I am back from the moulding plant. They want a take-out tool for the robot on a four-cavity injection mould: a pneumatic end-of-arm tool with twelve small grippers, two for each moulding and one for its runner. It must also report whether each moulding is there. Today an operator unloads the mould by hand.

Positions are from the centre of the robot plate, x along the rows, y across them:
- Each moulding is gripped on two ribs, 14 mm wide, 10 mm thick and 60 mm long in y, free behind after ejection: x ±35 and ±100, y ±95.
- Runners, 5 mm thick, lie at x ±67.5. The left ones are 20 mm off their row toward +y, the right ones 20 mm toward −y.
- Presence is checked at x ±58, y ±50.

Each gripper carries 35 g, and the robot brakes at up to 3 g. One take-out every 25 s, round the clock.

The setter must be able to shift each row by 5 mm either way, and each presence check by 5 mm along x. After a shift, the row's ends must be square within 0.5 mm without a gauge.

Limits: 280 x 320 mm in plan, not counting tubes and leads that trail off to the robot; 105 mm from robot face to fingertips; 2 kg without mouldings.

Robot side: a slide-in chuck for a 60° dovetail, 70 mm wide, 80 long and 6 thick. It comes on from the +y end and locks with one 5 mm pin, in either flank, 15 mm from the middle toward that end. Two switched air lines, 5 mm tube, 5 bar and never over 7, with check valves. 24 V PNP inputs.

Off the robot, the tool stands on a bench, fingers up.

They and their sister plants will take about ten a year, at 3,000 euros each. We are a small machining shop: no money for moulds or dies at that number, and one fitter assembles.

The designer's answer:

**What the grip has to do**

I start with the fingers. A gripper carries 35 g, which weighs 0.34 N. Braking at 3 g plus gravity makes four times that. With two jaws and friction of 0.3, each jaw must press with 4/(2 x 0.3) = 6.7 times the weight. I want a factor of just over two, so 15 times: 5.15 N. At 28 mm above the pivot, the top of the grip, that is 144 N mm a jaw.

The ribs are free behind, so there I need not trust friction alone. A hook can reach round the rib and hold it by form. Its lip stands 2.2 mm from the middle when closed, and must open past the rib's edge at 7 mm. I choose 11 mm, which leaves 4 mm a side. A sliding jaw would have to be guided over that 8.8 mm. A lever on a pin does it with an 18° swing, so the jaws pivot. They can swing 20°, and the work stops them first.

The lip's underside rises toward its tip. The tip swings at a radius of 28.9 mm, and the rib's corner lies at 27.9 mm, so it passes with 1 mm to spare. Runners get toothed pincers with a notch under the top barb. Closed, the notches leave 5.4 mm for the 5 mm runner.

**One cylinder, twelve times**

Double-acting cylinders would need a second air line to every gripper. I let air close the jaws and a spring open them, so each circuit needs one line. A 14 mm bore at 5 bar gives 154 mm² x 0.5 = 77 N. The spring takes 20 N with the jaws shut and the seal about 6 N, which leaves 51 N. The piston rod ends in a yoke with two rollers, each in a straight slot of one lever. The slot's effective arm falls from 7 mm when open to 6.3 mm when closed, so the worst place gives 25.5 x 6.28 = 160 N mm a jaw against the 144 needed. The stroke is only 2.3 mm.

The spring has 0.9 mm wire, a rate of 3.6 N/mm and a free length of 11.8 mm. It pushes 12 N at rest. Its peak stress is about 670 MPa, which matters at 1.26 million strokes a year.

Ribs and runners are 32.5 mm apart in x, while the body is 33.5 mm wide. The runner's 20 mm offset saves me, together with bevelled corners: neighbouring bodies stand 6.2 mm apart across the bevels.

The price settles that hooks and pincers share one body, piston and yoke. That makes a single batch of 120 a year. Bodies are sawn from 6061 flat bar, bored on the lathe, milled and hard anodised. Pistons are turned. Levers are milled from 7075 and hard anodised, because the bronze rollers run in them. Fingers are milled from C45 and blackened. Each hook gripper has a milled acetal block on its broad face, level with the steps of the closed hooks, so the rib rests on both.

**A frame the setter can shift**

The obvious frame is one plate with every gripper bolted down. At 224 x 232 x 6 mm it weighs 0.84 kg, over 40% of the allowance, and shifting a row means slotting it everywhere. I take a spine instead: a T-slotted aluminium rail, 20 x 11 mm and 250 long, with each row crossing it on a clamped connector. A row with its mouldings is about 0.8 kg, so 31 N at four times its weight. At 47 mm beyond the last screws that is 1.5 N m, or about 7 MPa in the rail at their holes.

I could mill the rails from solid, but the price says no. Ten tools use 4.4 m of section, and a stock profile needs little more than sawing and drilling. Two 95 mm lengths of it carry the sensors.

The extruded slot is too loose to square a row. With 0.3 mm of play over a key's 37 mm of straight flank, a bar end 112 mm out wanders 0.9 mm. So I mill the long rail's slot to 7.5 mm and give the connector a 7.45 mm key, which brings this to 0.15 mm. Two dowels in reamed holes add 0.12 mm.

The rail lies in a groove of a milled base plate, which is dowelled and screwed to the dovetail plate. Two low-head M4 screws hold it from above, their heads 0.5 mm below the passing slot nuts. Four M3 hold it from below.

A row loosened on the robot could slide off the rail and drop on the setter. A 2 mm plate therefore closes the slot at each end, held by two M3 screws in the profile's own cores. The row's key meets it after 10.5 mm, so the 5 mm of shift stays free.

On the bench, with the dovetail plate alone, a light push on either row would tip the tool, so a foot bar hangs under the rail at the −y end, level with the robot face. The other end gets none, because the chuck comes on there.

**Air and signals**

Tubes to all twelve grippers would bury the tool. The eight hook grippers stand on the middle of their bars, so each row gets a manifold: a 20 x 8 mm flat bar with a milled channel, closed by the 2 mm laser-cut gripper bar on a long O-ring. A spigot under each hook gripper plugs into a sealed hole in the bar. One elbow then feeds four grippers. The pincers stand 20 mm off the channel, so they take tube through bought banjo fittings, and those behind the row get an extension nipple. The two circuits stay separate, each with its own Y connector, so runners can be dropped separately.

The sensors are bought M8 photoelectric barrels, 20 mA each. The two left leads arch over the rail; all four are tied together and end in one plug.

**Putting it together**

Each gripper is built first: bush, yoke, piston from the tail, cover, circlip, then levers and pivot pin. Port plugs, fittings and blocks go on while it is still free. The rows are screwed up from below. The rail goes on the base plate, then each cross rail slides on from its end and takes its sensors, then the row follows, and the end plate closes the slot behind it. Two holes in each gripper bar let a key reach the row's clamp screws. To service a gripper, the fitter takes off the end plate and slides its row off.

**Check against the brief**

- Ribs, runners and sensing points: met, all at the given positions. How far each moulding lies from its sensor, which sees 50 mm, must still be asked.
- Grip at 35 g and 3 g: met by calculation, 160 against 144 N mm at 5 bar. Friction at the rod and rollers is not counted, but the 144 already holds a factor of two.
- Duty: to be tested. The spring is the part to watch, with an estimated margin of about 1.3.
- Row shift of 5 mm: met, 5.2 mm inward and 10.5 outward, with the sensing points left in place. For this each connector is only 39.8 mm long (95 - 50 - 39.8 = 5.2), as 44 mm would leave 1 mm free. The sensor holder's ring is 18 mm across and clears the pincer by 0.5 mm after a 5 mm shift, where 19.5 mm would foul it.
- Sensor shift: met, 6 mm inward and 14 outward.
- Squareness: to be measured on the first tool, as the sum leaves only 0.01 mm and no part comes out exactly as drawn. Key and dowels, with those of the base plate, allow 0.29 mm at the end grippers, and the play of the grippers' own screws 0.2 mm more, so 0.49 mm at worst. For this the fitter must press the rail against one side of its groove while tightening it: 0.3 mm of play over 104 mm would add another 0.29 mm. If it misses, the end grippers' 3.4 mm screw holes must be made smaller.
- Plan: met, 242 x 272 mm, or 282 with both rows shifted out, of 280 x 320.
- Height: met, 94 mm of 105 with empty hooks fully shut.
- Mass: estimated at 1.5 kg. A tally by assembly comes nearer 1.7 kg, so it must be weighed; both are under 2 kg.
- Robot face: met for the dovetail (60°, 70 x 80 x 6 mm) and its notches (5.05 mm wide, 15 mm from the middle). The sensor plugs hang beside the chuck, the nearest 46 mm from the middle, or 40 mm with its sensor set fully inward, so the chuck's outside width is still to be checked.
- 5 bar supply, 24 V PNP: met, as the grip is reckoned at 5 bar, the unions take 5 mm tube and the sensors are 24 V PNP.
- 7 bar: to be tested. Bought fittings and tubes are rated for 10 bar, but the joints made here need a leak test.
- Bench: it stands, but about 8 N pressed on the gripper at the +x end of the +y row tips the tool (15 N x 35/65). Two loose acetal blocks therefore come in its box, 40 x 40 mm and 23 mm high, to go under the ends of the row being worked on. That leaves 0.5 mm under the screw heads there. The blocks aren't in the model yet.
- Price: not costed; bought parts and shop hours must be added up against the 3,000 euros before release. The stock profile, the shared gripper and the absence of any tooling serve it.

Some weak spots remain, the first two of them open. After a long dwell the seal may stick with about 17 N, and with the jaws on a rib the spring has only 19 N to free it, less friction at rod and rollers. The release must be measured after a dwell; if it hangs, the piston needs a seal of lower friction. Lost air opens the jaws, so the robot's check valves hold the grip. They can't if a tube on the tool comes off, so the plant must say whether its guards keep people clear of a falling moulding. The pincers overhang their bar on two screws each, which holds: a runner puts 1.4 N on the fingertips in braking, and even 5.2 N there, 57 mm up, would put only about 17 MPa in the 2 mm bar across the holes.

design.py (build123d, millimetres) builds the pieces and their assembly, and ends with product, the parts list, where each made piece names the folder of its shop programs. Its other words: bodies: what moves as one, the first standing still; joins: how the copies of a body hold; joints: a tree, each at 0 in the pose drawn; stops: copies that meet at the end of a range; loops: pins that close a linkage; springs: their two ends; cables: drawn only; order: each copy with the way it comes from, and how far; show: about six seconds of the product at work; stands: false if it is held, hung or bolted down; mounted: what a wall, door or bench holds; part_of: the larger machine; yearly: how many are made in a year; spec: the ratings, loads, sizes and flows of such a product; drives: what moves each axis; tools: tool points with their payload. Part 1 of 2:

FILE: design.py
"""Pneumatic take-out tool: eight hook grippers, four pincers and four part sensors on a slotted rail."""
import math

from build123d import *


UP, DOWN = (Align.CENTER, Align.CENTER, Align.MIN), (Align.CENTER, Align.CENTER, Align.MAX)
SIDES = (1, -1)
CLEAR = {2.5: 2.7, 3: 3.4, 4: 4.5}  # clearance drills
DRILL_POINT = 118
PITCH = {2.5: 0.45, 3: 0.5, 4: 0.7, 5: 0.8, 8: 1}  # the M8 has a fine pitch
SLIP = 0.1  # play of a milled tongue in a milled slot
RAIL_PLAY = 0.3  # play against the extruded faces of a rail
LEAD = 0.3  # lead-in chamfers
RUN = 0.05  # play of what slides or turns
PRESS, EASE = 0.02, 0.03  # a dowel's hole is reamed under size where it is pressed in, over size where it slips in
REAM_STOCK, REAM_SHORT = 0.1, 0.5  # a blind hole is drilled this much smaller, and the reamer stops this short of its floor

# Slide plate: the tool's half of a quick-change coupling. The robot's 60 degree dovetail chuck, 70 x 80, comes on from the far end,
# stops on two shoulders, and is locked by its index plunger (GN 617, M10 x 1, pin 5) in the notch of either flank.
SLIDE_W, SLIDE_L, SLIDE_T, SLIDE_CORNER = 70, 80, 6, 3
DOVETAIL_ANGLE, DOVETAIL_LAND = 60, 1
ENTRY_L, ENTRY_ANGLE = 8, 15  # the flanks taper at the far end
STOP_W, STOP_L, RUNOUT_W, RUNOUT_R = 80, 4, 7, 3.1  # the shoulders, and room for the flanks' cutter before them
LATCH_PIN, LATCH_Y, LATCH_R, NOTCH_DEPTH = 5, 15, 2.1, 6.5
SLIDE_POCKET, SLIDE_POCKET_X = (25, 53, 4.5), 14
TIP_ROOM = (6, 0.6)  # spot faces under the tips of the rail screws
PLATE_SCREWS = (29, 62)
PLATE_DOWEL_D, PLATE_DOWEL_L, PLATE_DOWEL_IN = 4, 10, 4.5
PLATE_DOWELS = [(0, s * PLATE_SCREWS[1] / 2) for s in SIDES]  # under the rail

# Base plate and foot bar
BASE_W, BASE_L, BASE_T = 50, 104, 7
SEAT_DEPTH = 1  # the groove that the rail lies in
BASE_POCKET, BASE_POCKET_X = (17, 52, 4.5), 14.5
BASE_END_POCKET, BASE_END_POCKETS = (15, 14, 4.5), (31, 86)
BASE_MID_POCKET = (16, 24, 4.5)
POCKET_R = 3.5
FOOT_X, FOOT_W, FOOT_Y = (-64, 12), 20, -93
FOOT_POCKET, FOOT_POCKET_X = (54, 17, 11), -35.5
FOOT_CBORE, FOOT_SCREW_Y = (6.5, 6.4), 5

# Rail section: a stock end-of-arm profile, bought by the metre
RAIL_W, RAIL_H, RAIL_L, RAIL_EDGE = 20, 11, 250, 0.5
SLOT_OPEN, SLOT_W, RAIL_FLOOR, RAIL_LIP = 7.2, 15, 4.5, 2.5
CORE_D, CORE_PITCH = 2.5, 7
WAY_W = 7.5  # the long rail's slot is milled to this width, to guide the connectors' keys
RAIL_SCREW_Y, RAIL_SINK_D = 17, 7.4
RAIL_SINK_Z, RAIL_SCREW_L = 2.2, 8  # the heads lie low enough for the slot nuts to pass
ANCHOR_Y, ANCHOR_SPOT = 48, (6, 0.5)  # four more screws hold the rail from below, at the ends of the base plate
ANCHOR_SCREWS = [(i * CORE_PITCH / 2, j * ANCHOR_Y) for j in SIDES for i in SIDES]  # between the cores
FOOT_SCREWS = [(s * CORE_PITCH / 2, s * FOOT_SCREW_Y) for s in SIDES]  # between the cores
CROSS_L, CROSS_Y = 95, 50
SLOT_NUT, SLOT_NUT_NECK = (14, 8, 3), (6.8, 0.5)
RAIL_STOP, CORE_TAP_DEPTH = (22, 13, 2), 8  # a plate on each end of the long rail keeps a loosened row from sliding off

# Cross connector
CONN_W, CONN_T, CONN_TIP_Y, CONN_TIP_W, CONN_SHOULDER_Y = 36, 3.5, 19.9, 7, 13  # short enough for a row to shift inward by 5 mm
CLAMP_Y = 15
CONN_SCREW_X = 14
CONN_SCREWS = [(s * CONN_SCREW_X, -s * CORE_PITCH / 2) for s in SIDES]  # between the cores
CONN_DOWELS = [(x, -y) for x, y in CONN_SCREWS]  # they square a manifold or cross rail to the key
CONN_DOWEL_D, CONN_DOWEL_L, CONN_DOWEL_IN = 2.5, 6, 3
KEY_H, KEY_L = 1.2, 39

# Rows
ROW_Y, BAR_L, BAR_W, BAR_T, ACCESS_D, BAR_NOTCH = 95, 224, 42, 2, 6.4, (3.5, 6)
MANIFOLD_W, MANIFOLD_H = 20, 8
CHANNEL_W, CHANNEL_DEPTH = 2, 5  # the air channel, which the gripper bar closes
TRACK_R, TRACK_W, TRACK_DEPTH = 3.1, 2, 1.15  # the groove of the O-ring round the channel
INLET_Z, INLET_DEPTH, MANIFOLD_TAP_DEPTH = 3.7, 14, 6
GLAND_D, GLAND_DEPTH, FEED_HOLE = 5.6, 1.3, 4.1
MANIFOLD_POCKET, MANIFOLD_POCKET_Y, MID_POCKET_L, HOOK_POCKET_L = (43, 6.8, 5.8), 5.4, 20, 9
INNER_X, PINCER_X, OUTER_X, STAGGER = 35, 67.5, 100, 20

# Heights above the bench
RAIL_Z = SLIDE_T + BASE_T - SEAT_DEPTH
FOOT_H = RAIL_Z + SEAT_DEPTH
CONN_Z = RAIL_Z + RAIL_H
CROSS_Z = CONN_Z + CONN_T
HOLDER_Z = CROSS_Z + RAIL_H
DECK_Z = CROSS_Z + MANIFOLD_H + BAR_T

# Gripper body, heights from its tail
BODY_W, BODY_T, BODY_H, FACE_W, FLANK_W = 33.5, 21, 28.5, 23, 10
SWITCH_GROOVE, SWITCH_D, SWITCH_MOUTH = (12.3, 6.7), 3, 2
VOID, VOID_X = (6.7, 8, 2.6), 12.25  # lightening pockets
HEAD_HOLES, FACE_PITCH, FACE_HOLE_Z = (14.5, 13), 9, 19
TAIL_HOLES = (15, 14)
PORT, PORT_Z, PIVOT_SCREW, PIVOT_Z = 5, 6.3, 3, 26
PORT_DRILL = PORT - PITCH[PORT]
TAIL_DEPTH, TOP_DEPTH, FACE_DEPTH = 8.5, 5, 5.7
PIVOT_D, PIVOT_L, PIVOT_TAP_DEPTH = 2.5, 14, 4.3  # the pin slips in, and lies between two set screws
JAW_SLOT, JAW_SLOT_Z = 8.2, 15.5
BORE, ROOF_Z, SADDLE_Z, SADDLE_W = 14, 14, 18.5, 14
GUIDE_D, BUSH_D, BUSH_L, BUSH_LIP_D = 4, 5.5, 4, 4.9  # wrapped bush to ISO 3547, pressed up to a lip
REGISTER_D, REGISTER_Z = 15, 4.3
SEAL_LEAD, SEAL_LEAD_ANGLE, SEAL_LEAD_R = 0.2, 20, 0.5  # ISO 3601-2 lead-ins, wider than the O-rings' squeeze, with rounded edges
SEAL_LEAD_L = SEAL_LEAD / math.tan(math.radians(SEAL_LEAD_ANGLE))
RELIEF_R, RELIEF_Z = 4, 7  # a ball-ended flute at each port lets the seal pass untouched, and the air get under the piston
RELIEF_Y = REGISTER_D / 2 - RELIEF_R - RUN
CLIP_GROOVE_D, CLIP_GROOVE_W, COVER_Z = 15.7, 1.1, 1.8  # DIN 472 15 x 1
VENT_D, VENT_AT = 1.5, (5, 2.2)

# Drive
LEAN, SWING = 18, 20  # a finger leans out by LEAN when open, and closes by SWING
ROLLER_X, ROLLER_DROP, CAM_SLOT = 7, 4.25, 3.5
DRIVE_PIN_D, DRIVE_PIN_L, DRIVE_PIN_IN = 2.5, 6, 2.6  # pressed to the step of a blind hole, it ends 0.75 short of the cheek
STROKE = ROLLER_DROP + (ROLLER_X * math.sin(math.radians(SWING)) - ROLLER_DROP) / math.cos(math.radians(SWING))
ROLLER_D, ROLLER_L, ROLLER_BORE = 3.4, 3.8, 2.57
YOKE_W, BRIDGE_L, BRIDGE_T, EAR, SINK_D = 7.9, 7, 2.5, 4.2, 5.6
YOKE_PIN_Z = PIVOT_Z - ROLLER_DROP - SADDLE_Z
ROD_D, ROD_ROOT, ROD_THREAD, ROD_TAP_DEPTH, ROD_PILOT = 3.97, 0.3, 2.5, 6, 0.7
CORD, SEAL_GROOVE_W, SEAL_DEPTH = 1, 1.3, 0.85  # thin O-ring cord and the cover's static gland
THICK_CORD, PISTON_GLAND_D, PISTON_GLAND_W, PISTON_GLAND_Z = 1.5, 11.35, 1.85, 8.8  # the sliding seal is squeezed by under 12 per cent
PISTON_D, PISTON_Z, PISTON_T, CUP_D = 13.8, 4.6, 6.7, 9.6  # only its wear ring touches the bore
BAND_BORE, BAND_W, BAND_GROOVE_W, BAND_Z, BAND_GAP = 12, 2.5, 2.65, 5.3, 0.6
MAGNET = (7, 4.2, 3)  # its bore is sold to plus or minus 0.1, and stays clear of the rod
CUP_Z = ROOF_Z - STROKE - THICK_CORD - MAGNET[2]  # the bumper lies on the magnet, and ends the stroke
ROD_L = SADDLE_Z - CUP_Z + ROD_PILOT
SPRING_D, SPRING_WIRE, SPRING_COILS, SPRING_FREE = 9.2, 0.9, 3.25, 11.8
SPRING_SEAT_W, SPRING_SEAT_DEPTH = 1.5, 1.7  # a ring groove in the cup's floor gives the spring its length
SPRING_Z = CUP_Z - SPRING_SEAT_DEPTH
SPRING_L = ROOF_Z - SPRING_Z
COVER_T = REGISTER_Z - COVER_Z
SPIGOT_D, SPIGOT_BORE, BOSS_D = 4, 2, 7
SPIGOT_L, BOSS_L = COVER_Z + BAR_T - SLIP, COVER_Z - RUN

# Jaw lever and fingers, measured from the pivot
JAW_W, JAW_TOP, JAW_END = 8, BODY_H - PIVOT_Z, BODY_W / 2
JAW_HEEL, HEEL_X, PRONG_X, PRONG_Z, LAP_X = -10.2, (11.5, 14.5), 4.3, -7.3, 9.5
JAW_BORE, JAW_TAP_DEPTH = 2.57, 7
TENON_X, TENON_W, TENON_H = 9.5, 3, 1
FINGER_W, FINGER_FOOT, FINGER_SCREW_X = 7.5, 3, 14.2
FINGER_SEAT = JAW_TOP + FINGER_FOOT
ROOT_R, EDGE_R = 1.05, 0.5  # inside corners are left by the cutter
HOOK_TOE, HOOK_BACK = 4, 9.9
HOOK_STEP, HOOK_WEB, HOOK_HEEL, HOOK_LIP, HOOK_TIP = (0.9, 17), (7, 9.7), 15, (27.9, 30.8), 2.2  # upright, as when closed
HOOK_LEAD = 0.9  # the lip's underside rises toward its tip, and swings clear of the moulding's corner
HEAD_ROOM, HEAD_SEAT = 5.7, -3  # a hook's screw comes from below, its head in a notch of the lever
BITE_X, BITE_Z, PINCER_BACK = 1.2, (5.5, 22), 4.5  # upright, as when closed
TOOTH_PITCH, TOOTH_LAND, TOOTH_RAMP, TOOTH_RAKE, TEETH = 2, 0.2, 20, 10, 7  # saw teeth, raked back against the pull on the runner
TIP_HEEL, TIP_CREST, TIP_TOP = (11, 14.5), (12.7, 27), (11, 28.7)
BARB_Z, TIP_RELIEF = 28, 2.7  # the notch under the barb closes round a 5 mm runner

# Locating block
BLOCK_W, BLOCK_T, BLOCK_H, BLOCK_HOLE_Z, BLOCK_EDGE = 19.5, 15.5, 30, 6, 0.5

# Sensor holder, measured from the sensor's axis
SENSOR_X, HOLDER_SCREW_X = 58, 30
HOLDER_H, HOLDER_W, HOLDER_ARM, NECK_W, HOLDER_R = 5.5, 12, (-47.5, -13.5), 8, 1.6
RING_D, RING_BORE, LUG_END, LUG_W, SLIT, PINCH_X = 18, 14, 16, 8, 1.5, 13
TROUGH_W, TROUGH_WALL, HOLDER_FLOOR = 9, 1.5, 2
HOLDER_TRAVEL = (-6, 14)
BUSH_FLANGE_D, BUSH_FLANGE_T = 16, 2.5
SENSOR_D, SENSOR_Z, SENSOR_TOP, LENS_D, LENS_T = 8, 13, 68.5, 7, 1
PLUG_NUT_D, PLUG_NUT_Z, PLUG_NUT_H, PLUG_D, PLUG_AXIS_Z, PLUG_REACH, LEAD_D = 11, 9.5, 9, 9, 5.2, 17, 3.2

# Air lines
HOSE_D = 5
HOSE_BORE, HOSE_IN, FITTING_THREAD_L, FITTING_BORE = 3, 5, 3, 2.5
GRIP_D = 4.7  # a fitting's collet or nut closes on the tube
BANJO, BANJO_Z, HOSE_NUT_D, HOSE_NUT_L = 7.5, 5, 7.5, 6.5
KNURL_FLUTES, KNURL_W = 16, 0.5
GASKET_T, GASKET_WEB, GASKET_BORE, GASKET_LIP = 0.5, 6.2, 5.2, 0.07  # a bonded seal: its steel ring takes the torque
ELBOW_REACH, TEE_REACH, NIPPLE_L, NIPPLE_AF = 11, 15, 23, 7
Y_L, Y_D, Y_SPREAD = 27, 9, 4.2
UNION_L, MULTIPLUG_D, MULTIPLUG_L = 26, 16, 42
AIR_BAR = 5


def outline(*corners):
    """A polygon whose corners (x, y, radius) are rounded where they name a radius."""
    with BuildSketch() as sketch:
        Polygon(*[c[:2] for c in corners], align=None)
        for x, y, *radius in corners:
            if radius:
                fillet(sketch.vertices().sort_by_distance((x, y, 0))[0], radius[0])
    return sketch.sketch


def turned(*corners):
    """A half section (radius, z), to be revolved about z."""
    return Plane.XZ * outline(*corners)


def pockets(size, places, z=0):
    """Lightening pockets, to be extruded up from z."""
    with BuildSketch(Plane.XY.offset(z)) as sketch:
        with Locations(*places):
            RectangleRounded(*size[:2], POCKET_R)
    return sketch.sketch


def blind_seat(d, depth):
    """Drilled radius, reamed radius, reamed depth and drilled depth for a dowel that is pressed in as far as the step."""
    return (d - REAM_STOCK) / 2, (d - PRESS) / 2, depth, depth + REAM_SHORT


def leaning(x, z, *radius):
    """A point of an upright finger, where it lies when the finger is open."""
    a = math.radians(LEAN)
    return (x * math.cos(a) + z * math.sin(a), z * math.cos(a) - x * math.sin(a), *radius)


# ---------------------------------------------------------------- frame

def make_slide_plate():
    undercut = (SLIDE_T - DOVETAIL_LAND) / math.tan(math.radians(DOVETAIL_ANGLE))
    x, y, floor, latch = SLIDE_W / 2, SLIDE_L / 2, SLIDE_W / 2 - NOTCH_DEPTH, (LATCH_PIN + RUN) / 2
    half = [(STOP_W / 2, -y - STOP_L, EDGE_R), (STOP_W / 2, -y, EDGE_R), (floor, -y, RUNOUT_R), (floor, RUNOUT_W - y, RUNOUT_R), (x, RUNOUT_W - y),
            (x, LATCH_Y - latch), (floor, LATCH_Y - latch, LATCH_R), (floor, LATCH_Y + latch, LATCH_R), (x, LATCH_Y + latch),
            (x, y - ENTRY_L), (x - ENTRY_L * math.tan(math.radians(ENTRY_ANGLE)), y, SLIDE_CORNER)]
    with BuildPart() as plate:
        extrude(outline(*half, *[(-u, v, *r) for u, v, *r in half[::-1]]), SLIDE_T, dir=(0, 0, 1))
        for s in SIDES:
            flank = Plane.XZ * outline((0, DOVETAIL_LAND), (0, SLIDE_T), (-s * undercut, SLIDE_T))
            extrude(Pos(s * x, RUNOUT_W / 2 - y) * flank, SLIDE_L, dir=(0, 1, 0), mode=Mode.SUBTRACT)
            extrude(Pos(s * x, y - ENTRY_L) * Rot(0, 0, s * ENTRY_ANGLE) * flank, 2 * ENTRY_L, both=True, mode=Mode.SUBTRACT)
        extrude(pockets(SLIDE_POCKET, [(s * SLIDE_POCKET_X, 0) for s in SIDES]), SLIDE_POCKET[2], mode=Mode.SUBTRACT)
        with Locations(*[(0, s * RAIL_SCREW_Y, SLIDE_T) for s in SIDES]):
            Hole(TIP_ROOM[0] / 2, TIP_ROOM[1])
        with Locations(*[(*at, SLIDE_T) for at in PLATE_DOWELS]):
            CounterBoreHole(*blind_seat(PLATE_DOWEL_D, PLATE_DOWEL_IN))
        with GridLocations(*PLATE_SCREWS, 2, 2):
            Hole(4 / 2)
    return plate.part


def make_base_plate():
    with BuildPart() as plate:
        Box(BASE_W, BASE_L, BASE_T, align=UP)
        chamfer(plate.edges().filter_by(Axis.Z), EDGE_R)
        with Locations((0, 0, BASE_T)):
            Box(RAIL_W + RAIL_PLAY, BASE_L, SEAT_DEPTH, align=DOWN, mode=Mode.SUBTRACT)
        extrude(pockets(BASE_POCKET, [(s * BASE_POCKET_X, 0) for s in SIDES]), BASE_POCKET[2], mode=Mode.SUBTRACT)
        extrude(pockets(BASE_END_POCKET, GridLocations(*BASE_END_POCKETS, 2, 2).local_locations), BASE_END_POCKET[2], mode=Mode.SUBTRACT)
        extrude(pockets(BASE_MID_POCKET, [(0, 0)]), BASE_MID_POCKET[2], mode=Mode.SUBTRACT)
        with GridLocations(*PLATE_SCREWS, 2, 2):
            Hole(CLEAR[4] / 2)
        with Locations(*[(0, s * RAIL_SCREW_Y) for s in SIDES]):
            Hole(4 / 2)
        with Locations(*[Plane(at, z_dir=(0, 0, -1)) for at in ANCHOR_SCREWS]):
            CounterBoreHole(CLEAR[3] / 2, ANCHOR_SPOT[0] / 2, ANCHOR_SPOT[1])
        with Locations(*PLATE_DOWELS):
            Hole((PLATE_DOWEL_D + EASE) / 2)
    return plate.part


def make_foot_bar():
    with BuildPart() as foot:
        with Locations((sum(FOOT_X) / 2, 0)):
            Box(FOOT_X[1] - FOOT_X[0], FOOT_W, FOOT_H, align=UP)
        chamfer(foot.edges().filter_by(Axis.Z), EDGE_R)
        with Locations((0, 0, FOOT_H)):
            Box(RAIL_W + RAIL_PLAY, FOOT_W, SEAT_DEPTH, align=DOWN, mode=Mode.SUBTRACT)
        extrude(pockets(FOOT_POCKET, [(FOOT_POCKET_X, 0)]), FOOT_POCKET[2], mode=Mode.SUBTRACT)
        with Locations(*[Plane(at, z_dir=(0, 0, -1)) for at in FOOT_SCREWS]):
            CounterBoreHole(CLEAR[3] / 2, FOOT_CBORE[0] / 2, FOOT_CBORE[1])
    return foot.part


def rail_section():
    with BuildSketch() as section:
        RectangleRounded(RAIL_W, RAIL_H, RAIL_EDGE, align=(Align.CENTER, Align.MIN))
        with Locations((0, RAIL_FLOOR)):
            RectangleRounded(SLOT_W, RAIL_H - RAIL_LIP - RAIL_FLOOR, RAIL_EDGE, align=(Align.CENTER, Align.MIN), mode=Mode.SUBTRACT)
            Rectangle(SLOT_OPEN, RAIL_H, align=(Align.CENTER, Align.MIN), mode=Mode.SUBTRACT)
        with Locations((0, RAIL_FLOOR / 2)):
            with GridLocations(CORE_PITCH, 0, 3, 1):
                Circle(CORE_D / 2, mode=Mode.SUBTRACT)
    return section.sketch


RAIL_TAPS = [(y, -x) for x, y in ANCHOR_SCREWS] + [(FOOT_Y + y, -x) for x, y in FOOT_SCREWS]


def make_rail():
    with BuildPart() as rail:
        extrude(Plane.YZ * rail_section(), RAIL_L / 2, both=True)
        with Locations((0, 0, RAIL_H)):
            Box(RAIL_L, WAY_W, RAIL_LIP, align=DOWN, mode=Mode.SUBTRACT)
        with Locations(*[(s * RAIL_SCREW_Y, 0, RAIL_H) for s in SIDES]):
            CounterBoreHole(CLEAR[4] / 2, RAIL_SINK_D / 2, RAIL_H - RAIL_SINK_Z)
        with Locations(*[Plane((i * RAIL_L / 2, j * CORE_PITCH, RAIL_FLOOR / 2), z_dir=(i, 0, 0)) for i in SIDES for j in SIDES]):
            Hole(3 / 2, CORE_TAP_DEPTH)  # the outer cores are tapped for the rail stops
        with Locations(*RAIL_TAPS):
            Cylinder(3 / 2, RAIL_FLOOR, align=UP, mode=Mode.SUBTRACT)
    return rail.part


def make_rail_stop():
    """It closes the slot to keys and slot nuts; y = 0 is level with the rail's underside."""
    with BuildPart() as stop:
        with BuildSketch():
            with Locations((0, RAIL_H - RAIL_STOP[1] / 2)):
                RectangleRounded(*RAIL_STOP[:2], 1)
            with Locations(*[(s * CORE_PITCH, RAIL_FLOOR / 2) for s in SIDES]):
                Circle(CLEAR[3] / 2, mode=Mode.SUBTRACT)
        extrude(amount=RAIL_STOP[2])
    return stop.part


def make_cross_rail():
    with BuildPart() as rail:
        extrude(Plane.YZ * rail_section(), CROSS_L / 2, both=True)
        with Locations(*CONN_SCREWS):
            Cylinder(3 / 2, RAIL_FLOOR, align=UP, mode=Mode.SUBTRACT)
        with Locations(*[Plane(at, z_dir=(0, 0, -1)) for at in CONN_DOWELS]):
            CounterBoreHole(*blind_seat(CONN_DOWEL_D, CONN_DOWEL_IN))
    return rail.part


def make_cross_connector():
    half = [(CONN_W / 2, -RAIL_W / 2, EDGE_R), (CONN_W / 2, RAIL_W / 2, EDGE_R), (RAIL_W / 2, RAIL_W / 2, 2.1), (RAIL_W / 2, CONN_SHOULDER_Y + 1), (CONN_TIP_W / 2, CONN_TIP_Y, 1),
            (-CONN_TIP_W / 2, CONN_TIP_Y, 1), (-RAIL_W / 2, CONN_SHOULDER_Y + 1), (-RAIL_W / 2, RAIL_W / 2, 2.1)]
    with BuildPart() as connector:
        extrude(outline(*half, *[(-x, -y, *r) for x, y, *r in half]), CONN_T)
        with BuildSketch():
            RectangleRounded(WAY_W - RUN, KEY_L, 1)  # key for the rail's slot
        extrude(amount=-KEY_H)
        with Locations(*[(0, s * CLAMP_Y) for s in SIDES]):
            Hole(CLEAR[4] / 2)
        with Locations(*CONN_SCREWS):
            Hole(CLEAR[3] / 2)
        with Locations(*CONN_DOWELS):
            Hole((CONN_DOWEL_D + EASE) / 2)
    return connector.part


HOLDER_SLOT_X = HOLDER_SCREW_X - SENSOR_X - sum(HOLDER_TRAVEL) / 2
HOLDER_SLOT_L = HOLDER_TRAVEL[1] - HOLDER_TRAVEL[0] + 4


def make_sensor_holder():
    middle, length = sum(HOLDER_ARM) / 2, HOLDER_ARM[1] - HOLDER_ARM[0]
    with BuildPart() as holder:
        with BuildSketch() as plan:
            Circle(RING_D / 2)
            Rectangle(LUG_END, LUG_W, align=(Align.MIN, Align.CENTER))
            Rectangle(-HOLDER_ARM[1], NECK_W, align=(Align.MAX, Align.CENTER))
            fillet(plan.vertices().filter_by(lambda v: abs(math.hypot(v.X, v.Y) - RING_D / 2) < 0.01 and abs(v.Y) > 1), HOLDER_R)
            with Locations((middle, 0)):
                RectangleRounded(length, HOLDER_W, 1)
            Circle(RING_BORE / 2, mode=Mode.SUBTRACT)
            Rectangle(LUG_END, SLIT, align=(Align.MIN, Align.CENTER), mode=Mode.SUBTRACT)
        extrude(amount=HOLDER_H)
        with BuildSketch():
            with Locations((middle, 0)):
                RectangleRounded(length - 2 * TROUGH_WALL, SLOT_OPEN - RAIL_PLAY, 2)  # key for the rail's slot
        extrude(amount=-KEY_H)
        with BuildSketch(Plane.XY.offset(HOLDER_FLOOR)):
            with Locations((middle, 0)):
                RectangleRounded(length - 2 * TROUGH_WALL, TROUGH_W, 2.1)
        extrude(amount=HOLDER_H, mode=Mode.SUBTRACT)
        with BuildSketch():
            with Locations((HOLDER_SLOT_X, 0)):
                SlotOverall(HOLDER_SLOT_L, CLEAR[4])
        extrude(amount=HOLDER_H, both=True, mode=Mode.SUBTRACT)
        with Locations(Plane((PINCH_X, 0, HOLDER_H / 2), z_dir=(0, 1, 0))):
            Cylinder(CLEAR[3] / 2, LUG_W / 2, align=UP, mode=Mode.SUBTRACT)
            Cylinder(3 / 2, LUG_W / 2, align=DOWN, mode=Mode.SUBTRACT)
    return holder.part


def make_sensor_bush():
    r, flange = (RING_BORE - RUN) / 2, BUSH_FLANGE_D / 2
    with BuildPart() as bush:
        revolve(turned((0, 0), (r - LEAD, 0), (r, LEAD), (r, HOLDER_H), (flange, HOLDER_H), (flange, HOLDER_H + BUSH_FLANGE_T), (0, HOLDER_H + BUSH_FLANGE_T)))
        Hole(SENSOR_D / 2)
    return bush.part


# ---------------------------------------------------------------- rows

HOOK_XS = (-OUTER_X, -INNER_X, INNER_X, OUTER_X)
HOOK_SCREWS = [(x + i * TAIL_HOLES[0] / 2, j * TAIL_HOLES[1] / 2) for x in HOOK_XS for i in SIDES for j in SIDES]
PINCER_SCREWS = [(s * PINCER_X + i * TAIL_HOLES[0] / 2, -s * (STAGGER - TAIL_HOLES[1] / 2)) for s in (-1, 1) for i in SIDES]


def make_manifold():
    """A flat bar with an air channel in its top; the inlet is at its right end."""
    with BuildPart() as manifold:
        with BuildSketch(Plane.YZ):
            RectangleRounded(MANIFOLD_W, MANIFOLD_H, RAIL_EDGE, align=(Align.CENTER, Align.MIN))
        extrude(amount=BAR_L / 2, both=True)
        with BuildSketch(Plane.XY.offset(MANIFOLD_H)):
            SlotCenterToCenter(2 * OUTER_X, CHANNEL_W)
        extrude(amount=-CHANNEL_DEPTH, mode=Mode.SUBTRACT)
        with BuildSketch(Plane.XY.offset(MANIFOLD_H)):
            SlotCenterToCenter(2 * OUTER_X, 2 * TRACK_R + TRACK_W)
            SlotCenterToCenter(2 * OUTER_X, 2 * TRACK_R - TRACK_W, mode=Mode.SUBTRACT)
        extrude(amount=-TRACK_DEPTH, mode=Mode.SUBTRACT)
        with Locations(Plane((BAR_L / 2, 0, INLET_Z), z_dir=(1, 0, 0))):
            Hole(PORT / 2, MANIFOLD_TAP_DEPTH)
            Hole(PORT_DRILL / 2, INLET_DEPTH)
            with Locations((0, 0, -INLET_DEPTH)):
                Cone(0, PORT_DRILL / 2, PORT_DRILL / 2 / math.tan(math.radians(DRILL_POINT / 2)), align=DOWN, mode=Mode.SUBTRACT)
        with BuildSketch():
            for xs, length in (((-PINCER_X, PINCER_X), MANIFOLD_POCKET[0]), ((0,), MID_POCKET_L), ((-INNER_X, INNER_X), HOOK_POCKET_L)):
                with Locations(*[(x, s * MANIFOLD_POCKET_Y) for x in xs for s in SIDES]):
                    SlotOverall(length, MANIFOLD_POCKET[1])
        extrude(amount=MANIFOLD_POCKET[2], mode=Mode.SUBTRACT)
        with Locations(*HOOK_SCREWS):
            Hole(CLEAR[3] / 2)
        with Locations(*CONN_SCREWS):
            Cylinder(3 / 2, MANIFOLD_TAP_DEPTH, align=UP, mode=Mode.SUBTRACT)
        with Locations(*[Plane(at, z_dir=(0, 0, -1)) for at in CONN_DOWELS]):
            CounterBoreHole(*blind_seat(CONN_DOWEL_D, CONN_DOWEL_IN))
    return manifold.part


def make_gripper_bar():
    with BuildPart() as bar:
        with BuildSketch():
            RectangleRounded(BAR_L, BAR_W, 1)
            with Locations(*[(s * PINCER_X, s * BAR_W / 2) for s in SIDES]):
                Rectangle(BAR_NOTCH[0], 2 * BAR_NOTCH[1], mode=Mode.SUBTRACT)
            with Locations(*HOOK_SCREWS, *PINCER_SCREWS, *[(x, -y) for x, y in PINCER_SCREWS]):  # a pincer can stand at either edge
                Circle(CLEAR[3] / 2, mode=Mode.SUBTRACT)
            with Locations(*[(0, s * CLAMP_Y) for s in SIDES]):
                Circle(ACCESS_D / 2, mode=Mode.SUBTRACT)  # the key reaches the row's clamp screws
        extrude(amount=BAR_T)
        with Locations(*[(x, 0, BAR_T) for x in HOOK_XS]):
            CounterBoreHole(FEED_HOLE / 2, GLAND_D / 2, GLAND_DEPTH)
    return bar.part


# ---------------------------------------------------------------- gripper

def body_section():
    half = [(BODY_W / 2, -FLANK_W / 2, EDGE_R), (BODY_W / 2, FLANK_W / 2, EDGE_R), (FACE_W / 2, BODY_T / 2, EDGE_R), (-FACE_W / 2, BODY_T / 2, EDGE_R)]
    with BuildSketch() as section:
        add(outline(*half, *[(-x, -y, r) for x, y, r in half]))
        with Locations(*[Location((i * SWITCH_GROOVE[0], j * SWITCH_GROOVE[1]), math.degrees(math.atan2(j, i))) for i in SIDES for j in SIDES]):
            Circle(SWITCH_D / 2, mode=Mode.SUBTRACT)
            Rectangle(SWITCH_D, SWITCH_MOUTH, align=(Align.MIN, Align.CENTER), mode=Mode.SUBTRACT)
    return section.sketch


def seal_lead(bore, z):
    """Corners of the cone that takes an O-ring into a bore, from its mouth at z."""
    return [(bore / 2 + SEAL_LEAD, z), (bore / 2, z + SEAL_LEAD_L, SEAL_LEAD_R)]


def make_gripper_body():
    """The cover's O-ring is led in twice: at the tail, and again behind the circlip's groove."""
    bore = turned((0, 0), *seal_lead(REGISTER_D, 0), (REGISTER_D / 2, COVER_Z - CLIP_GROOVE_W), (CLIP_GROOVE_D / 2, COVER_Z - CLIP_GROOVE_W), (CLIP_GROOVE_D / 2, COVER_Z),
                  *seal_lead(REGISTER_D, COVER_Z), (REGISTER_D / 2, REGISTER_Z), *seal_lead(BORE, REGISTER_Z), (BORE / 2, ROOF_Z),
                  (BUSH_D / 2, ROOF_Z), (BUSH_D / 2, ROOF_Z + BUSH_L), (BUSH_LIP_D / 2, ROOF_Z + BUSH_L), (BUSH_LIP_D / 2, SADDLE_Z), (0, SADDLE_Z))
    with BuildPart() as body:
        extrude(body_section(), BODY_H, dir=(0, 0, 1))
        revolve(bore, mode=Mode.SUBTRACT)
        for s in SIDES:
            with Locations((0, s * RELIEF_Y, RELIEF_Z)):
                Cylinder(RELIEF_R, RELIEF_Z - COVER_T, align=DOWN, mode=Mode.SUBTRACT)
                Sphere(RELIEF_R, mode=Mode.SUBTRACT)
        with Locations((*VENT_AT, ROOF_Z)):
            Cylinder(VENT_D / 2, SADDLE_Z - ROOF_Z, align=UP, mode=Mode.SUBTRACT)
        with Locations((0, 0, SADDLE_Z)):
            Box(BODY_W, JAW_SLOT, BODY_H, align=UP, mode=Mode.SUBTRACT)
        with BuildSketch(Plane.XY.offset(JAW_SLOT_Z)):
            with Locations(*[(s * (SADDLE_W + BODY_W) / 2, 0) for s in SIDES]):
                RectangleRounded(BODY_W, JAW_SLOT, 3.1)
        extrude(amount=SADDLE_Z - JAW_SLOT_Z, mode=Mode.SUBTRACT)
        with BuildSketch():
            with GridLocations(2 * VOID_X, 0, 2, 1):
                RectangleRounded(*VOID)
        extrude(amount=JAW_SLOT_Z, mode=Mode.SUBTRACT)
        with GridLocations(*TAIL_HOLES, 2, 2):
            Cylinder(3 / 2, TAIL_DEPTH, align=UP, mode=Mode.SUBTRACT)
        with Locations((0, 0, BODY_H)):
            with GridLocations(*HEAD_HOLES, 2, 2):
                Hole(3 / 2, TOP_DEPTH)
        with Locations(Plane.XZ):
            with Locations((0, PIVOT_Z)):
                Hole((PIVOT_D + EASE) / 2)
        with Locations(*[Plane((0, s * BODY_T / 2, 0), (-s, 0, 0), (0, s, 0)) for s in SIDES]):
            with Locations((0, PORT_Z)):
                Hole(PORT / 2, BODY_T / 2 - RELIEF_Y)
            with Locations((0, PIVOT_Z)):
                Hole(PIVOT_SCREW / 2, PIVOT_TAP_DEPTH)
            with Locations(*[(s * FACE_PITCH / 2, FACE_HOLE_Z) for s in SIDES]):
                Hole(3 / 2, FACE_DEPTH)
    return body.part


def groove(outside, floor, start, width):
    """Corners of a groove round a plug, from below."""
    return [(outside / 2, start), (floor / 2, start), (floor / 2, start + width), (outside / 2, start + width)]


def make_piston():
    """A cup for the spring, with heights as in the body."""
    r, edge, top = PISTON_D / 2, LEAD / 2, PISTON_Z + PISTON_T
    with BuildPart() as piston:
        revolve(turned((0, PISTON_Z), (r - edge, PISTON_Z), (r, PISTON_Z + edge), *groove(PISTON_D, BAND_BORE, BAND_Z, BAND_GROOVE_W),
                       *groove(PISTON_D, PISTON_GLAND_D, PISTON_GLAND_Z, PISTON_GLAND_W), (r, top - edge), (r - edge, top), (0, top)))
        with Locations((0, 0, top)):
            CounterBoreHole(GUIDE_D / 2, CUP_D / 2, top - CUP_Z, top - CUP_Z + ROD_PILOT)
        with BuildSketch(Plane.XY.offset(SPRING_Z)):
            Circle(CUP_D / 2)
            Circle(CUP_D / 2 - SPRING_SEAT_W, mode=Mode.SUBTRACT)
        extrude(amount=SPRING_SEAT_DEPTH, mode=Mode.SUBTRACT)
        with Locations(Plane((0, 0, PISTON_Z), z_dir=(0, 0, -1))):
            CounterSinkHole(CLEAR[ROD_THREAD] / 2, SINK_D / 2, counter_sink_angle=90)
    return piston.part


def cover_section():
    r, edge = (REGISTER_D - RUN) / 2, LEAD / 2
    return turned((0, 0), (r, 0), *groove(2 * r, REGISTER_D - 2 * SEAL_DEPTH, (COVER_T - SEAL_GROOVE_W) / 2, SEAL_GROOVE_W), (r, COVER_T - edge), (r - edge, COVER_T), (0, COVER_T))


def make_blind_cover():
    with BuildPart() as cover:
        revolve(cover_section())
    return cover.part


def make_feed_cover():
    with BuildPart() as cover:
        revolve(cover_section())
        Cylinder(BOSS_D / 2, BOSS_L, align=DOWN)  # keeps the feed seal in its gland
        Cylinder(SPIGOT_D / 2, SPIGOT_L, align=DOWN)  # pilots the gripper in the bar, over the manifold's channel
        chamfer(cover.edges().sort_by(Axis.Z)[0], LEAD)
        Hole(SPIGOT_BORE / 2)
    return cover.part


def make_return_spring():
    """The room that the coil takes as fitted."""
    with BuildPart() as spring:
        Cylinder(SPRING_D / 2, SPRING_L, align=UP)
        Hole(SPRING_D / 2 - SPRING_WIRE)
    return spring.part


def make_yoke():
    """Yoke and piston rod in one."""
    half = [(ROLLER_X + EAR / 2, -YOKE_W / 2), (ROLLER_X + EAR / 2, -RUN), (BRIDGE_L / 2, -RUN, ROOT_R), (BRIDGE_L / 2, YOKE_W / 2)]
    r = ROD_D / 2
    with BuildPart() as yoke:
        extrude(outline(*half, *[(-x, -y, *r) for x, y, *r in half]), YOKE_PIN_Z + EAR / 2)
        with Locations((0, 0, BRIDGE_T)):
            Box(2 * ROLLER_X - EAR, YOKE_W, EAR, align=UP, mode=Mode.SUBTRACT)
        revolve(turned((0, -ROD_L), (r - LEAD, -ROD_L), (r, LEAD - ROD_L), (r, 0), (0, 0)))
        fillet(yoke.edges().filter_by(GeomType.CIRCLE).filter_by(lambda e: abs(e.radius - r) < 0.01).sort_by(Axis.Z)[-1], ROD_ROOT)
        with Locations((0, 0, -ROD_L)):
            Cylinder(ROD_THREAD / 2, ROD_TAP_DEPTH, align=UP, mode=Mode.SUBTRACT)
        with Locations(*[Plane((s * ROLLER_X, -s * RUN, YOKE_PIN_Z), z_dir=(0, s, 0)) for s in SIDES]):
            CounterBoreHole(*blind_seat(DRIVE_PIN_D, DRIVE_PIN_IN))
    return yoke.part


def make_roller():
    with BuildPart() as roller:
        Cylinder(ROLLER_D / 2, ROLLER_L, align=UP)
        Hole(ROLLER_BORE / 2)
    return roller.part


def lever_blank():
    """What the levers of hooks and pincers share."""
    with BuildPart() as jaw:
        with BuildSketch(Plane.XZ):
            add(outline((0, JAW_TOP), (0, -JAW_TOP), (PRONG_X, -JAW_TOP), (PRONG_X, PRONG_Z, EDGE_R), (HEEL_X[0], PRONG_Z, 3), (HEEL_X[1], JAW_HEEL, EDGE_R), (JAW_END, JAW_HEEL, EDGE_R), (JAW_END, JAW_TOP)))
            Circle(JAW_TOP)
            with Locations((ROLLER_X / 2 + SLIP, -ROLLER_DROP)):
                SlotCenterToCenter(ROLLER_X, CAM_SLOT, mode=Mode.SUBTRACT)  # open-ended track of the roller
        extrude(amount=JAW_W / 2, both=True)
        with Locations((LAP_X, RUN, 0)):
            Box(BODY_W, JAW_W, BODY_H, align=(Align.MAX, Align.MAX, Align.CENTER), mode=Mode.SUBTRACT)  # half lap for the yoke and the other jaw
        with Locations((TENON_X, 0, JAW_TOP)):
            Box(TENON_W, JAW_W, TENON_H, align=DOWN, mode=Mode.SUBTRACT)
        with Locations(Plane((0, RUN, 0), z_dir=(0, -1, 0)), Plane((0, JAW_W / 2, 0), z_dir=(0, 1, 0))):
            CounterSinkHole(JAW_BORE / 2, JAW_BORE / 2 + LEAD, counter_sink_angle=90)  # the pivot pin finds the eye from either side
    return jaw.part


def make_jaw_lever():
    """A pincer's lever, tapped from above."""
    blank = lever_blank()
    with BuildPart() as jaw:
        add(blank)
        with Locations((FINGER_SCREW_X, 0, JAW_TOP)):
            Hole(3 / 2, JAW_TAP_DEPTH)
    return jaw.part


def make_hook_lever():
    """The hook overhangs its nut, so the screw is driven from below."""
    blank = lever_blank()
    with BuildPart() as jaw:
        add(blank)
        with BuildSketch(Plane.XY.offset(HEAD_SEAT)):
            with Locations((FINGER_SCREW_X + HEAD_ROOM / 2, 0)):
                SlotCenterToCenter(HEAD_ROOM, HEAD_ROOM)
        extrude(amount=JAW_HEEL, mode=Mode.SUBTRACT)
        with Locations((FINGER_SCREW_X, 0, JAW_TOP)):
            Hole(CLEAR[3] / 2)
    return jaw.part


def make_hook_finger():
    profile = outline((HOOK_TOE, JAW_TOP), (JAW_END, JAW_TOP), (JAW_END, FINGER_SEAT, EDGE_R), (HOOK_BACK, FINGER_SEAT, ROOT_R), (HOOK_BACK, leaning(HOOK_WEB[1], HOOK_HEEL)[1] + 1, ROOT_R),
                      leaning(HOOK_WEB[1], HOOK_HEEL, EDGE_R), leaning(HOOK_WEB[1], HOOK_LIP[1], 2), leaning(HOOK_TIP, HOOK_LIP[1], EDGE_R), leaning(HOOK_TIP, HOOK_LIP[0] + HOOK_LEAD, EDGE_R),
                      leaning(HOOK_WEB[0], HOOK_LIP[0], ROOT_R), leaning(HOOK_WEB[0], HOOK_STEP[1], ROOT_R), leaning(*HOOK_STEP, EDGE_R), (HOOK_TOE + 1.5, FINGER_SEAT + 1.5, 3), (HOOK_TOE, FINGER_SEAT, EDGE_R))
    with BuildPart() as finger:
        extrude(Plane.XZ * profile, FINGER_W / 2, both=True)
        with Locations((TENON_X, 0, JAW_TOP)):
            Box(TENON_W - SLIP, FINGER_W, TENON_H - SLIP, align=DOWN)
        with Locations((FINGER_SCREW_X, 0, JAW_TOP)):
            Cylinder(CLEAR[3] / 2, FINGER_FOOT, align=UP, mode=Mode.SUBTRACT)
    return finger.part


def gullet(k):
    """The corners of the k-th gap between the saw teeth: crest, root, and the end of its ramp."""
    ramp, rake = (math.tan(math.radians(a)) for a in (TOOTH_RAMP, TOOTH_RAKE))
    length, crest = TOOTH_PITCH - TOOTH_LAND, BITE_Z[1] - (k + 0.5) * TOOTH_PITCH
    depth = length * ramp / (1 - ramp * rake)
    return leaning(BITE_X, crest), leaning(BITE_X + depth, crest + depth * rake), leaning(BITE_X, crest - length)


def make_pincer_finger():
    toe = leaning(BITE_X, BITE_Z[0])
    back = leaning(PINCER_BACK, 16.5)[0]
    profile = outline((toe[0], JAW_TOP), (JAW_END, JAW_TOP), (JAW_END, FINGER_SEAT, EDGE_R), (back, FINGER_SEAT, ROOT_R), (back, TIP_HEEL[1] - 1, ROOT_R), (*TIP_HEEL, EDGE_R), (*TIP_CREST, 1), (*TIP_TOP, EDGE_R),
                      leaning(BITE_X, BARB_Z), leaning(TIP_RELIEF, BARB_Z - LEAD, ROOT_R), leaning(TIP_RELIEF, BITE_Z[1] + 1, ROOT_R), leaning(BITE_X, BITE_Z[1]),
                      *[corner for k in range(TEETH) for corner in gullet(k)], toe)
    with BuildPart() as finger:
        extrude(Plane.XZ * profile, FINGER_W / 2, both=True)
        with Locations((TENON_X, 0, JAW_TOP)):
            Box(TENON_W - SLIP, FINGER_W, TENON_H - SLIP, align=DOWN)
        with Locations((FINGER_SCREW_X, 0, JAW_TOP)):
            Cylinder(CLEAR[3] / 2, FINGER_FOOT, align=UP, mode=Mode.SUBTRACT)
    return finger.part


def make_locating_block():
    """Its back lies on y = 0, its screws at z = 0."""
    with BuildPart() as block:
        with Locations((0, 0, -BLOCK_HOLE_Z)):
            Box(BLOCK_W, BLOCK_T, BLOCK_H, align=(Align.CENTER, Align.MAX, Align.MIN))
        chamfer(block.edges().filter_by(Axis.Y), BLOCK_EDGE)
        chamfer(block.faces().sort_by(Axis.Y)[0].edges(), LEAD)
        with Locations(Plane.XZ):
            with GridLocations(FACE_PITCH, 0, 2, 1):
                Hole(CLEAR[3] / 2)
    return block.part


# ---------------------------------------------------------------- bought parts

def hexagon(across_flats, z=0):
    with BuildSketch(Plane.XY.offset(z)) as sketch:
        RegularPolygon(across_flats / 2, 6, major_radius=False)
    return sketch.sketch


def make_cap_screw(d, length):
    """ISO 4762."""
    head, key = {3: (5.5, 2.5), 4: (7, 3)}[d]
    with BuildPart() as screw:
        revolve(turned((0, -length), (0.38 * d, -length), (d / 2, 0.12 * d - length), (d / 2, 0), (head / 2, 0), (head / 2, 0.9 * d), (head / 2 - 0.1 * d, d), (0, d)))
        extrude(hexagon(key, d), -0.55 * d, mode=Mode.SUBTRACT)
    return screw.part


def make_low_head_screw(d, length):
    """DIN 7984."""
    head, height, key = {4: (7, 2.8, 2.5)}[d]
    with BuildPart() as screw:
        revolve(turned((0, -length), (0.38 * d, -length), (d / 2, 0.12 * d - length), (d / 2, 0), (head / 2, 0), (head / 2, height - LEAD), (head / 2 - LEAD, height), (0, height)))
        extrude(hexagon(key, height), -0.8 * height, mode=Mode.SUBTRACT)
    return screw.part


def make_countersunk_screw(d, length):
    """ISO 10642."""
    with BuildPart() as screw:
        revolve(turned((0, -length), (0.4 * d, -length), (d / 2, 0.1 * d - length), (d / 2, -0.62 * d), (1.12 * d, 0), (0, 0)))
        extrude(hexagon(0.6 * d), -0.44 * d, mode=Mode.SUBTRACT)
    return screw.part


def make_set_screw(d, length):
    """ISO 4026."""
    with BuildPart() as screw:
        revolve(turned((0, -length), (0.38 * d, -length), (d / 2, 0.12 * d - length), (d / 2, 0), (0, 0)))
        extrude(hexagon(d / 2), -0.39 * length, mode=Mode.SUBTRACT)
    return screw.part


def make_nut(d, across_flats, height):
    """ISO 4032 and 4035."""
    bevel = 0.06 * across_flats
    with BuildPart() as nut:
        extrude(hexagon(across_flats), height)
        revolve(turned((d / 2, 0), (across_flats / 2, 0), (0.6 * across_flats, bevel), (0.6 * across_flats, height - bevel), (across_flats / 2, height), (d / 2, height)), mode=Mode.INTERSECT)
    return nut.part


def make_ring(outside, bore, height):
    """A washer or ring magnet."""
    with BuildPart() as ring:
        Cylinder(outside / 2, height, align=UP)
        Hole(bore / 2)
    return ring.part


def make_o_ring(bore, cord=CORD):
    with BuildPart() as ring:
        Torus((bore + cord) / 2, cord / 2)
    return ring.part


def make_manifold_seal():
    """An O-ring laid in the groove round the channel."""
    with BuildPart() as ring:
        with BuildLine():
            for s in SIDES:
                Line((-s * OUTER_X, -s * TRACK_R), (s * OUTER_X, -s * TRACK_R))
                CenterArc((s * OUTER_X, 0), TRACK_R, -s * 90, 180)
        with BuildSketch(Plane((-OUTER_X, -TRACK_R, 0), z_dir=(1, 0, 0))):
            Circle(THICK_CORD / 2)
        sweep()
    return ring.part


def make_wear_ring():
    with BuildPart() as ring:
        Cylinder((BORE - RUN) / 2, BAND_W, align=UP)
        Hole(BAND_BORE / 2)
        Box(BAND_GAP, BORE, BAND_W, align=(Align.CENTER, Align.MAX, Align.MIN), mode=Mode.SUBTRACT)
    return ring.part


def make_rod_bush():
    """ISO 3547: a rolled steel strip, lined with bronze and PTFE."""
    bore, r, inner, outer = GUIDE_D / 2, BUSH_D / 2, LEAD / 2, EDGE_R * math.tan(math.radians(20))
    with BuildPart() as bush:
        revolve(turned((bore, inner), (bore + inner, 0), (r - outer, 0), (r, EDGE_R), (r, BUSH_L - EDGE_R), (r - outer, BUSH_L), (bore + inner, BUSH_L), (bore, BUSH_L - inner)))
    return bush.part


def make_gasket_lip():
    """The rubber of a bonded seal, as it is when free."""
    r, web, top = GASKET_BORE / 2, GASKET_WEB / 2, GASKET_T + GASKET_LIP
    near, far = r + (web - r) / 4, (r + web) / 2
    with BuildPart() as lip:
        revolve(turned((r, 0.3 * GASKET_T), (near, -GASKET_LIP), (far, -GASKET_LIP), (web, 0), (web, GASKET_T), (far, top), (near, top), (r, 0.7 * GASKET_T)))
    return lip.part


def make_parallel_pin(d, length):
    """ISO 2338."""
    with BuildPart() as pin:
        Cylinder(d / 2, length, align=UP)
        chamfer(pin.edges().filter_by(GeomType.CIRCLE), 0.1 * d)
    return pin.part


def make_dowel(d, length, lead):
    """ISO 8734, its lead on z = 0."""
    with BuildPart() as pin:
        with Locations((0, 0, lead)):
            Cylinder(d / 2, length - lead, align=UP)
        fillet(pin.edges().sort_by(Axis.Z)[-1], 0.08 * d)
        Cone(d / 2 - lead * math.tan(math.radians(15)), d / 2, lead, align=UP)
    return pin.part


def make_circlip():
    """DIN 472 15 x 1, sprung into its groove."""
    outer, width, lug, gap, eye = CLIP_GROOVE_D / 2, 2, 3.7, 4.2, 1.7
    with BuildPart() as clip:
        with BuildSketch():
            Circle(outer)
            with Locations((0, -0.2 * width)):
                Circle(outer - 0.8 * width, mode=Mode.SUBTRACT)
            with Locations((0, -outer)):
                RectangleRounded(gap + 4 * eye, 2 * lug, eye)
            Circle(outer, mode=Mode.INTERSECT)
            Rectangle(gap, 2 * outer, align=(Align.CENTER, Align.MAX), mode=Mode.SUBTRACT)
            with Locations(*[(s * (gap / 2 + 0.8 * eye), lug - outer - 0.8 * eye) for s in SIDES]):
                Circle(eye / 2, mode=Mode.SUBTRACT)
        extrude(amount=-1)
    return clip.part


def make_slot_nut():
    with BuildPart() as nut:
        Box(*SLOT_NUT, align=DOWN)
        chamfer(nut.edges().filter_by(Axis.Y), LEAD)
        Box(SLOT_NUT_NECK[0], SLOT_NUT[1], SLOT_NUT_NECK[1], align=UP)
        Hole(4 / 2)
    return nut.part


def make_banjo(reach, outlets):
    """Swivelling hose fitting: its stud points to -z, its hose nuts along x."""
    top = BANJO_Z + BANJO / 2
    with BuildPart() as fitting:
        revolve(turned((0, -FITTING_THREAD_L), (PORT / 2, -FITTING_THREAD_L), (PORT / 2, GASKET_T), (NIPPLE_AF / 2, GASKET_T), (NIPPLE_AF / 2, top + 1), (PORT / 2, top + 1.8), (0, top + 1.8)))
        with Locations((0, 0, BANJO_Z)):
            Box(BANJO, BANJO, BANJO)
        with Locations((0, 0, top + 0.8)):
            Box(BANJO, 0.9, 1, align=UP, rotation=(0, 0, 40), mode=Mode.SUBTRACT)  # screwdriver slot
        for s in outlets:
            mouth = Plane((s * reach, 0, BANJO_Z), (0, 1, 0), (s, 0, 0))
            extrude(mouth * hexagon(PORT + 1.2), BANJO / 2 - reach)
            with Locations(mouth):
                Cylinder(HOSE_NUT_D / 2, HOSE_NUT_L, align=DOWN)
                CounterBoreHole(FITTING_BORE / 2, GRIP_D / 2, HOSE_IN, reach)
                with PolarLocations(HOSE_NUT_D / 2, KNURL_FLUTES, 180 / KNURL_FLUTES):
                    Box(KNURL_W, KNURL_W, HOSE_IN, align=DOWN, mode=Mode.SUBTRACT)
        with Locations((0, 0, BANJO_Z + FITTING_BORE / 2 + 0.5)):
            Cylinder(FITTING_BORE / 2 + SLIP, 2 * top, align=DOWN, mode=Mode.SUBTRACT)
    return fitting.part


def make_nipple():
    with BuildPart() as nipple:
        extrude(hexagon(NIPPLE_AF, GASKET_T), NIPPLE_L - GASKET_T)
        with Locations((0, 0, GASKET_T)):
            Cylinder(PORT / 2, GASKET_T + FITTING_THREAD_L, align=DOWN)
        with Locations((0, 0, NIPPLE_L)):
            CounterBoreHole(FITTING_BORE / 2, PORT / 2, PORT)
    return nipple.part


def push_in_end(start, length):
    """Half section of a push-in barrel with its release collar, the mouth at z = start + length."""
    r, mouth, way = Y_D / 2, start + length, math.copysign(1, length)
    return turned((0, start), (r - 0.6, start), (r - 0.2, start + 2 * way), (r - 0.2, mouth - 3 * way), (r - 1.2, mouth - 3 * way), (r - 1.2, mouth - 1.5 * way), (r, mouth - 1.5 * way), (r, mouth), (0, mouth))


def make_y_connector():
    """The single mouth is at the origin, the twin mouths at z = Y_L."""
    with BuildPart() as y:
        revolve(push_in_end(Y_L / 2, -Y_L / 2))
        for s in SIDES:
            revolve(Pos(s * Y_SPREAD, 0) * push_in_end(Y_L / 3, 2 * Y_L / 3), Axis((s * Y_SPREAD, 0, 0), (0, 0, 1)))
        with Locations(Plane.YX):
            CounterBoreHole(HOSE_BORE / 2, GRIP_D / 2, HOSE_IN, Y_L / 2)
        with Locations(*[(s * Y_SPREAD, 0, Y_L) for s in SIDES]):
            CounterBoreHole(HOSE_BORE / 2, HOSE_D / 2, HOSE_IN, Y_L / 2)
        with Locations((0, 0, Y_L / 2)):
            Box(2 * Y_SPREAD, HOSE_BORE - 0.5, HOSE_BORE, mode=Mode.SUBTRACT)
    return y.part


def make_union():
    with BuildPart() as union:
        revolve(push_in_end(UNION_L / 2, -UNION_L / 2))
        revolve(push_in_end(UNION_L / 2, UNION_L / 2))
        with Locations(Plane.YX, Plane.XY.offset(UNION_L)):
            CounterBoreHole(HOSE_BORE / 2, HOSE_D / 2, HOSE_IN)
    return union.part

def make_hose(start, heading, via, end, arrival):
    """A tube whose straight ends sit HOSE_IN deep in the mouths at start and end."""
    heading, arrival = Vector(heading).normalized(), Vector(arrival).normalized()
    with BuildPart() as hose:
        with BuildLine():
            Line(start - heading * HOSE_IN, start + heading)
            Spline(start + heading, *via, end - arrival, tangents=(heading, arrival))
            Line(end - arrival, end + arrival * HOSE_IN)
        with BuildSketch(Plane(start - heading * HOSE_IN, z_dir=heading)):
            Circle(HOSE_D / 2)
            Circle(HOSE_BORE / 2, mode=Mode.SUBTRACT)
        sweep()
    return hose.part


def make_sensor():
    with BuildPart() as sensor:
        Cylinder(SENSOR_D / 2, SENSOR_TOP - SENSOR_Z, align=UP)
        with Locations((0, 0, SENSOR_TOP - SENSOR_Z)):
            Hole(LENS_D / 2, LENS_T)
        Cylinder(PORT / 2, 5, align=UP, mode=Mode.SUBTRACT)  # socket for the plug's insert
    return sensor.part


def make_lens():
    with BuildPart() as lens:
        Cylinder(LENS_D / 2, LENS_T, align=DOWN)
    return lens.part


def make_plug_nut():
    with BuildPart() as nut:
        Cylinder(PLUG_NUT_D / 2, PLUG_NUT_H, align=UP)
        chamfer(nut.edges().filter_by(GeomType.CIRCLE), EDGE_R)
        with Locations((0, 0, PLUG_NUT_H)):
            CounterBoreHole(PORT / 2, SENSOR_D / 2, PLUG_NUT_Z + PLUG_NUT_H - SENSOR_Z)
    return nut.part


def make_plug_body():
    """Moulded angled plug; its lead leaves along x."""
    r = PLUG_D / 2
    with BuildPart() as plug:
        revolve(turned((0, PLUG_AXIS_Z - r), (r + 0.3, PLUG_AXIS_Z - r, 2), (r + 0.3, PLUG_NUT_Z), (PORT / 2, PLUG_NUT_Z), (PORT / 2, SENSOR_Z + 4), (0, SENSOR_Z + 4)))
        with Locations(Plane((0, 0, PLUG_AXIS_Z), z_dir=(1, 0, 0))):
            Cone(r - 0.4, LEAD_D / 2 + 1, PLUG_REACH, align=UP)
    return plug.part


def make_multiplug():
    r = MULTIPLUG_D / 2
    with BuildPart() as plug:
        revolve(turned((0, 0), (r - 3, 0), (r - 1, 8), (r - 1, MULTIPLUG_L - 12), (r, MULTIPLUG_L - 12), (r, MULTIPLUG_L, 1), (0, MULTIPLUG_L)))
        with Locations((0, 0, MULTIPLUG_L)):
            Hole(r - 2, 7)
    return plug.part


BUNDLE_D, TIE_W, TIE_T = 8, 2.5, 1


def make_cable_tie():
    """Closed round a bundle along x, head toward -y."""
    with BuildPart() as tie:
        with BuildSketch(Plane.YZ):
            Circle(BUNDLE_D / 2 + TIE_T)
            Circle(BUNDLE_D / 2, mode=Mode.SUBTRACT)
        extrude(amount=TIE_W / 2, both=True)
        with Locations((0, -BUNDLE_D / 2 - TIE_T / 2, 0)):
            Box(4.7, 3.6, 4.5, align=(Align.CENTER, Align.MAX, Align.CENTER))
            Box(TIE_W, 10, TIE_T, align=(Align.CENTER, Align.MAX, Align.CENTER))
    return tie.part


# ---------------------------------------------------------------- places

def facing(origin, z_dir, x_dir=None):
    return Plane(origin=origin, x_dir=x_dir, z_dir=z_dir).location


def point(place, *xyz):
    return (place * Pos(*xyz)).position


def way(place, *xyz):
    return point(place, *xyz) - place.position


HALF_TURN, FLIP = Rot(0, 0, 180), Rot(180, 0, 0)
HALVES = (Rot(0, 0, 0), HALF_TURN)
ENDS = ("near", "far")
ROWS = [Pos(0, -ROW_Y, 0), Pos(0, ROW_Y, 0)]
CROSSES = [Pos(0, -CROSS_Y, 0), Pos(0, CROSS_Y, 0)]
RAIL_ENDS = [facing((0, s * RAIL_L / 2, RAIL_Z), (0, s, 0), (-s, 0, 0)) for s in (-1, 1)]
CONNECTORS = [p * Pos(0, 0, CONN_Z) for p in ROWS + CROSSES]
CLAMPS = [p * Pos(0, s * CLAMP_Y, 0) for p in CONNECTORS for s in SIDES]
HOLDERS = [c * half * Pos(SENSOR_X, 0, 0) for c in CROSSES for half in HALVES]
HOLDER_CLAMPS = [h * Pos(HOLDER_SCREW_X - SENSOR_X, 0, HOLDER_Z) for h in HOLDERS]
PLUG_TURNS = (55, -100, -45, 125)  # each plug points the way that its lead goes
PLUGS = [h * Rot(0, 0, a) for h, a in zip(HOLDERS, PLUG_TURNS)]

# A gripper's block or fitting is on its own -y side. End blocks face outward, inner blocks inward.
HOOKS = [row * Pos(x, 0, DECK_Z) * HALVES[(k + (abs(x) == INNER_X)) % 2] for k, row in enumerate(ROWS) for x in HOOK_XS]
PINCERS = [row * Pos(s * PINCER_X, -s * STAGGER, DECK_Z) * HALVES[k] for k, row in enumerate(ROWS) for s in (-1, 1)]
GRIPPERS = HOOKS + PINCERS
JAWS = [g * half * Pos(0, 0, PIVOT_Z) for g in GRIPPERS for half in HALVES]
HOOK_JAWS, PINCER_JAWS = JAWS[:2 * len(HOOKS)], JAWS[2 * len(HOOKS):]
FRONT = facing((0, -BODY_T / 2, PORT_Z), (0, -1, 0), (1, 0, 0))
ALONG_Y = Rot(-90, 0, 0)
BLOCKS = [g * Pos(0, -BODY_T / 2, FACE_HOLE_Z) for g in HOOKS]
BLOCK_SCREWS = [b * facing((s * FACE_PITCH / 2, -BLOCK_T, 0), (0, -1, 0)) for b in BLOCKS for s in SIDES]
FINGER_BOLT = Pos(FINGER_SCREW_X, 0, FINGER_SEAT)

# Air fittings: a nipple brings the port of the pincer behind a row out in front of it.
NIPPLES = [PINCERS[0] * FRONT, PINCERS[3] * FRONT]
TEES = [PINCERS[1] * FRONT, NIPPLES[1] * Pos(0, 0, NIPPLE_L)]
INLETS = [row * facing((BAR_L / 2, 0, CROSS_Z + INLET_Z), (1, 0, 0), (0, inward, 0)) for row, inward in zip(ROWS, SIDES)]
ELBOWS = [NIPPLES[0] * Pos(0, 0, NIPPLE_L), PINCERS[2] * FRONT * HALF_TURN, *INLETS]
PORT_PLUGS = [g * half * FRONT for g in HOOKS for half in HALVES] + [g * HALF_TURN * FRONT for g in PINCERS]
Y_CONNECTORS = [facing((145, 42, 40), (2, -5, 0), (-2.5, -1, 4)), facing((115, 10, 30), (1, -7, 0), (0, 0, 1))]
UNIONS = [facing((193, 7, Y_D / 2), (6, -1, 0)), facing((184, -28, Y_D / 2), (6, -1, 0))]
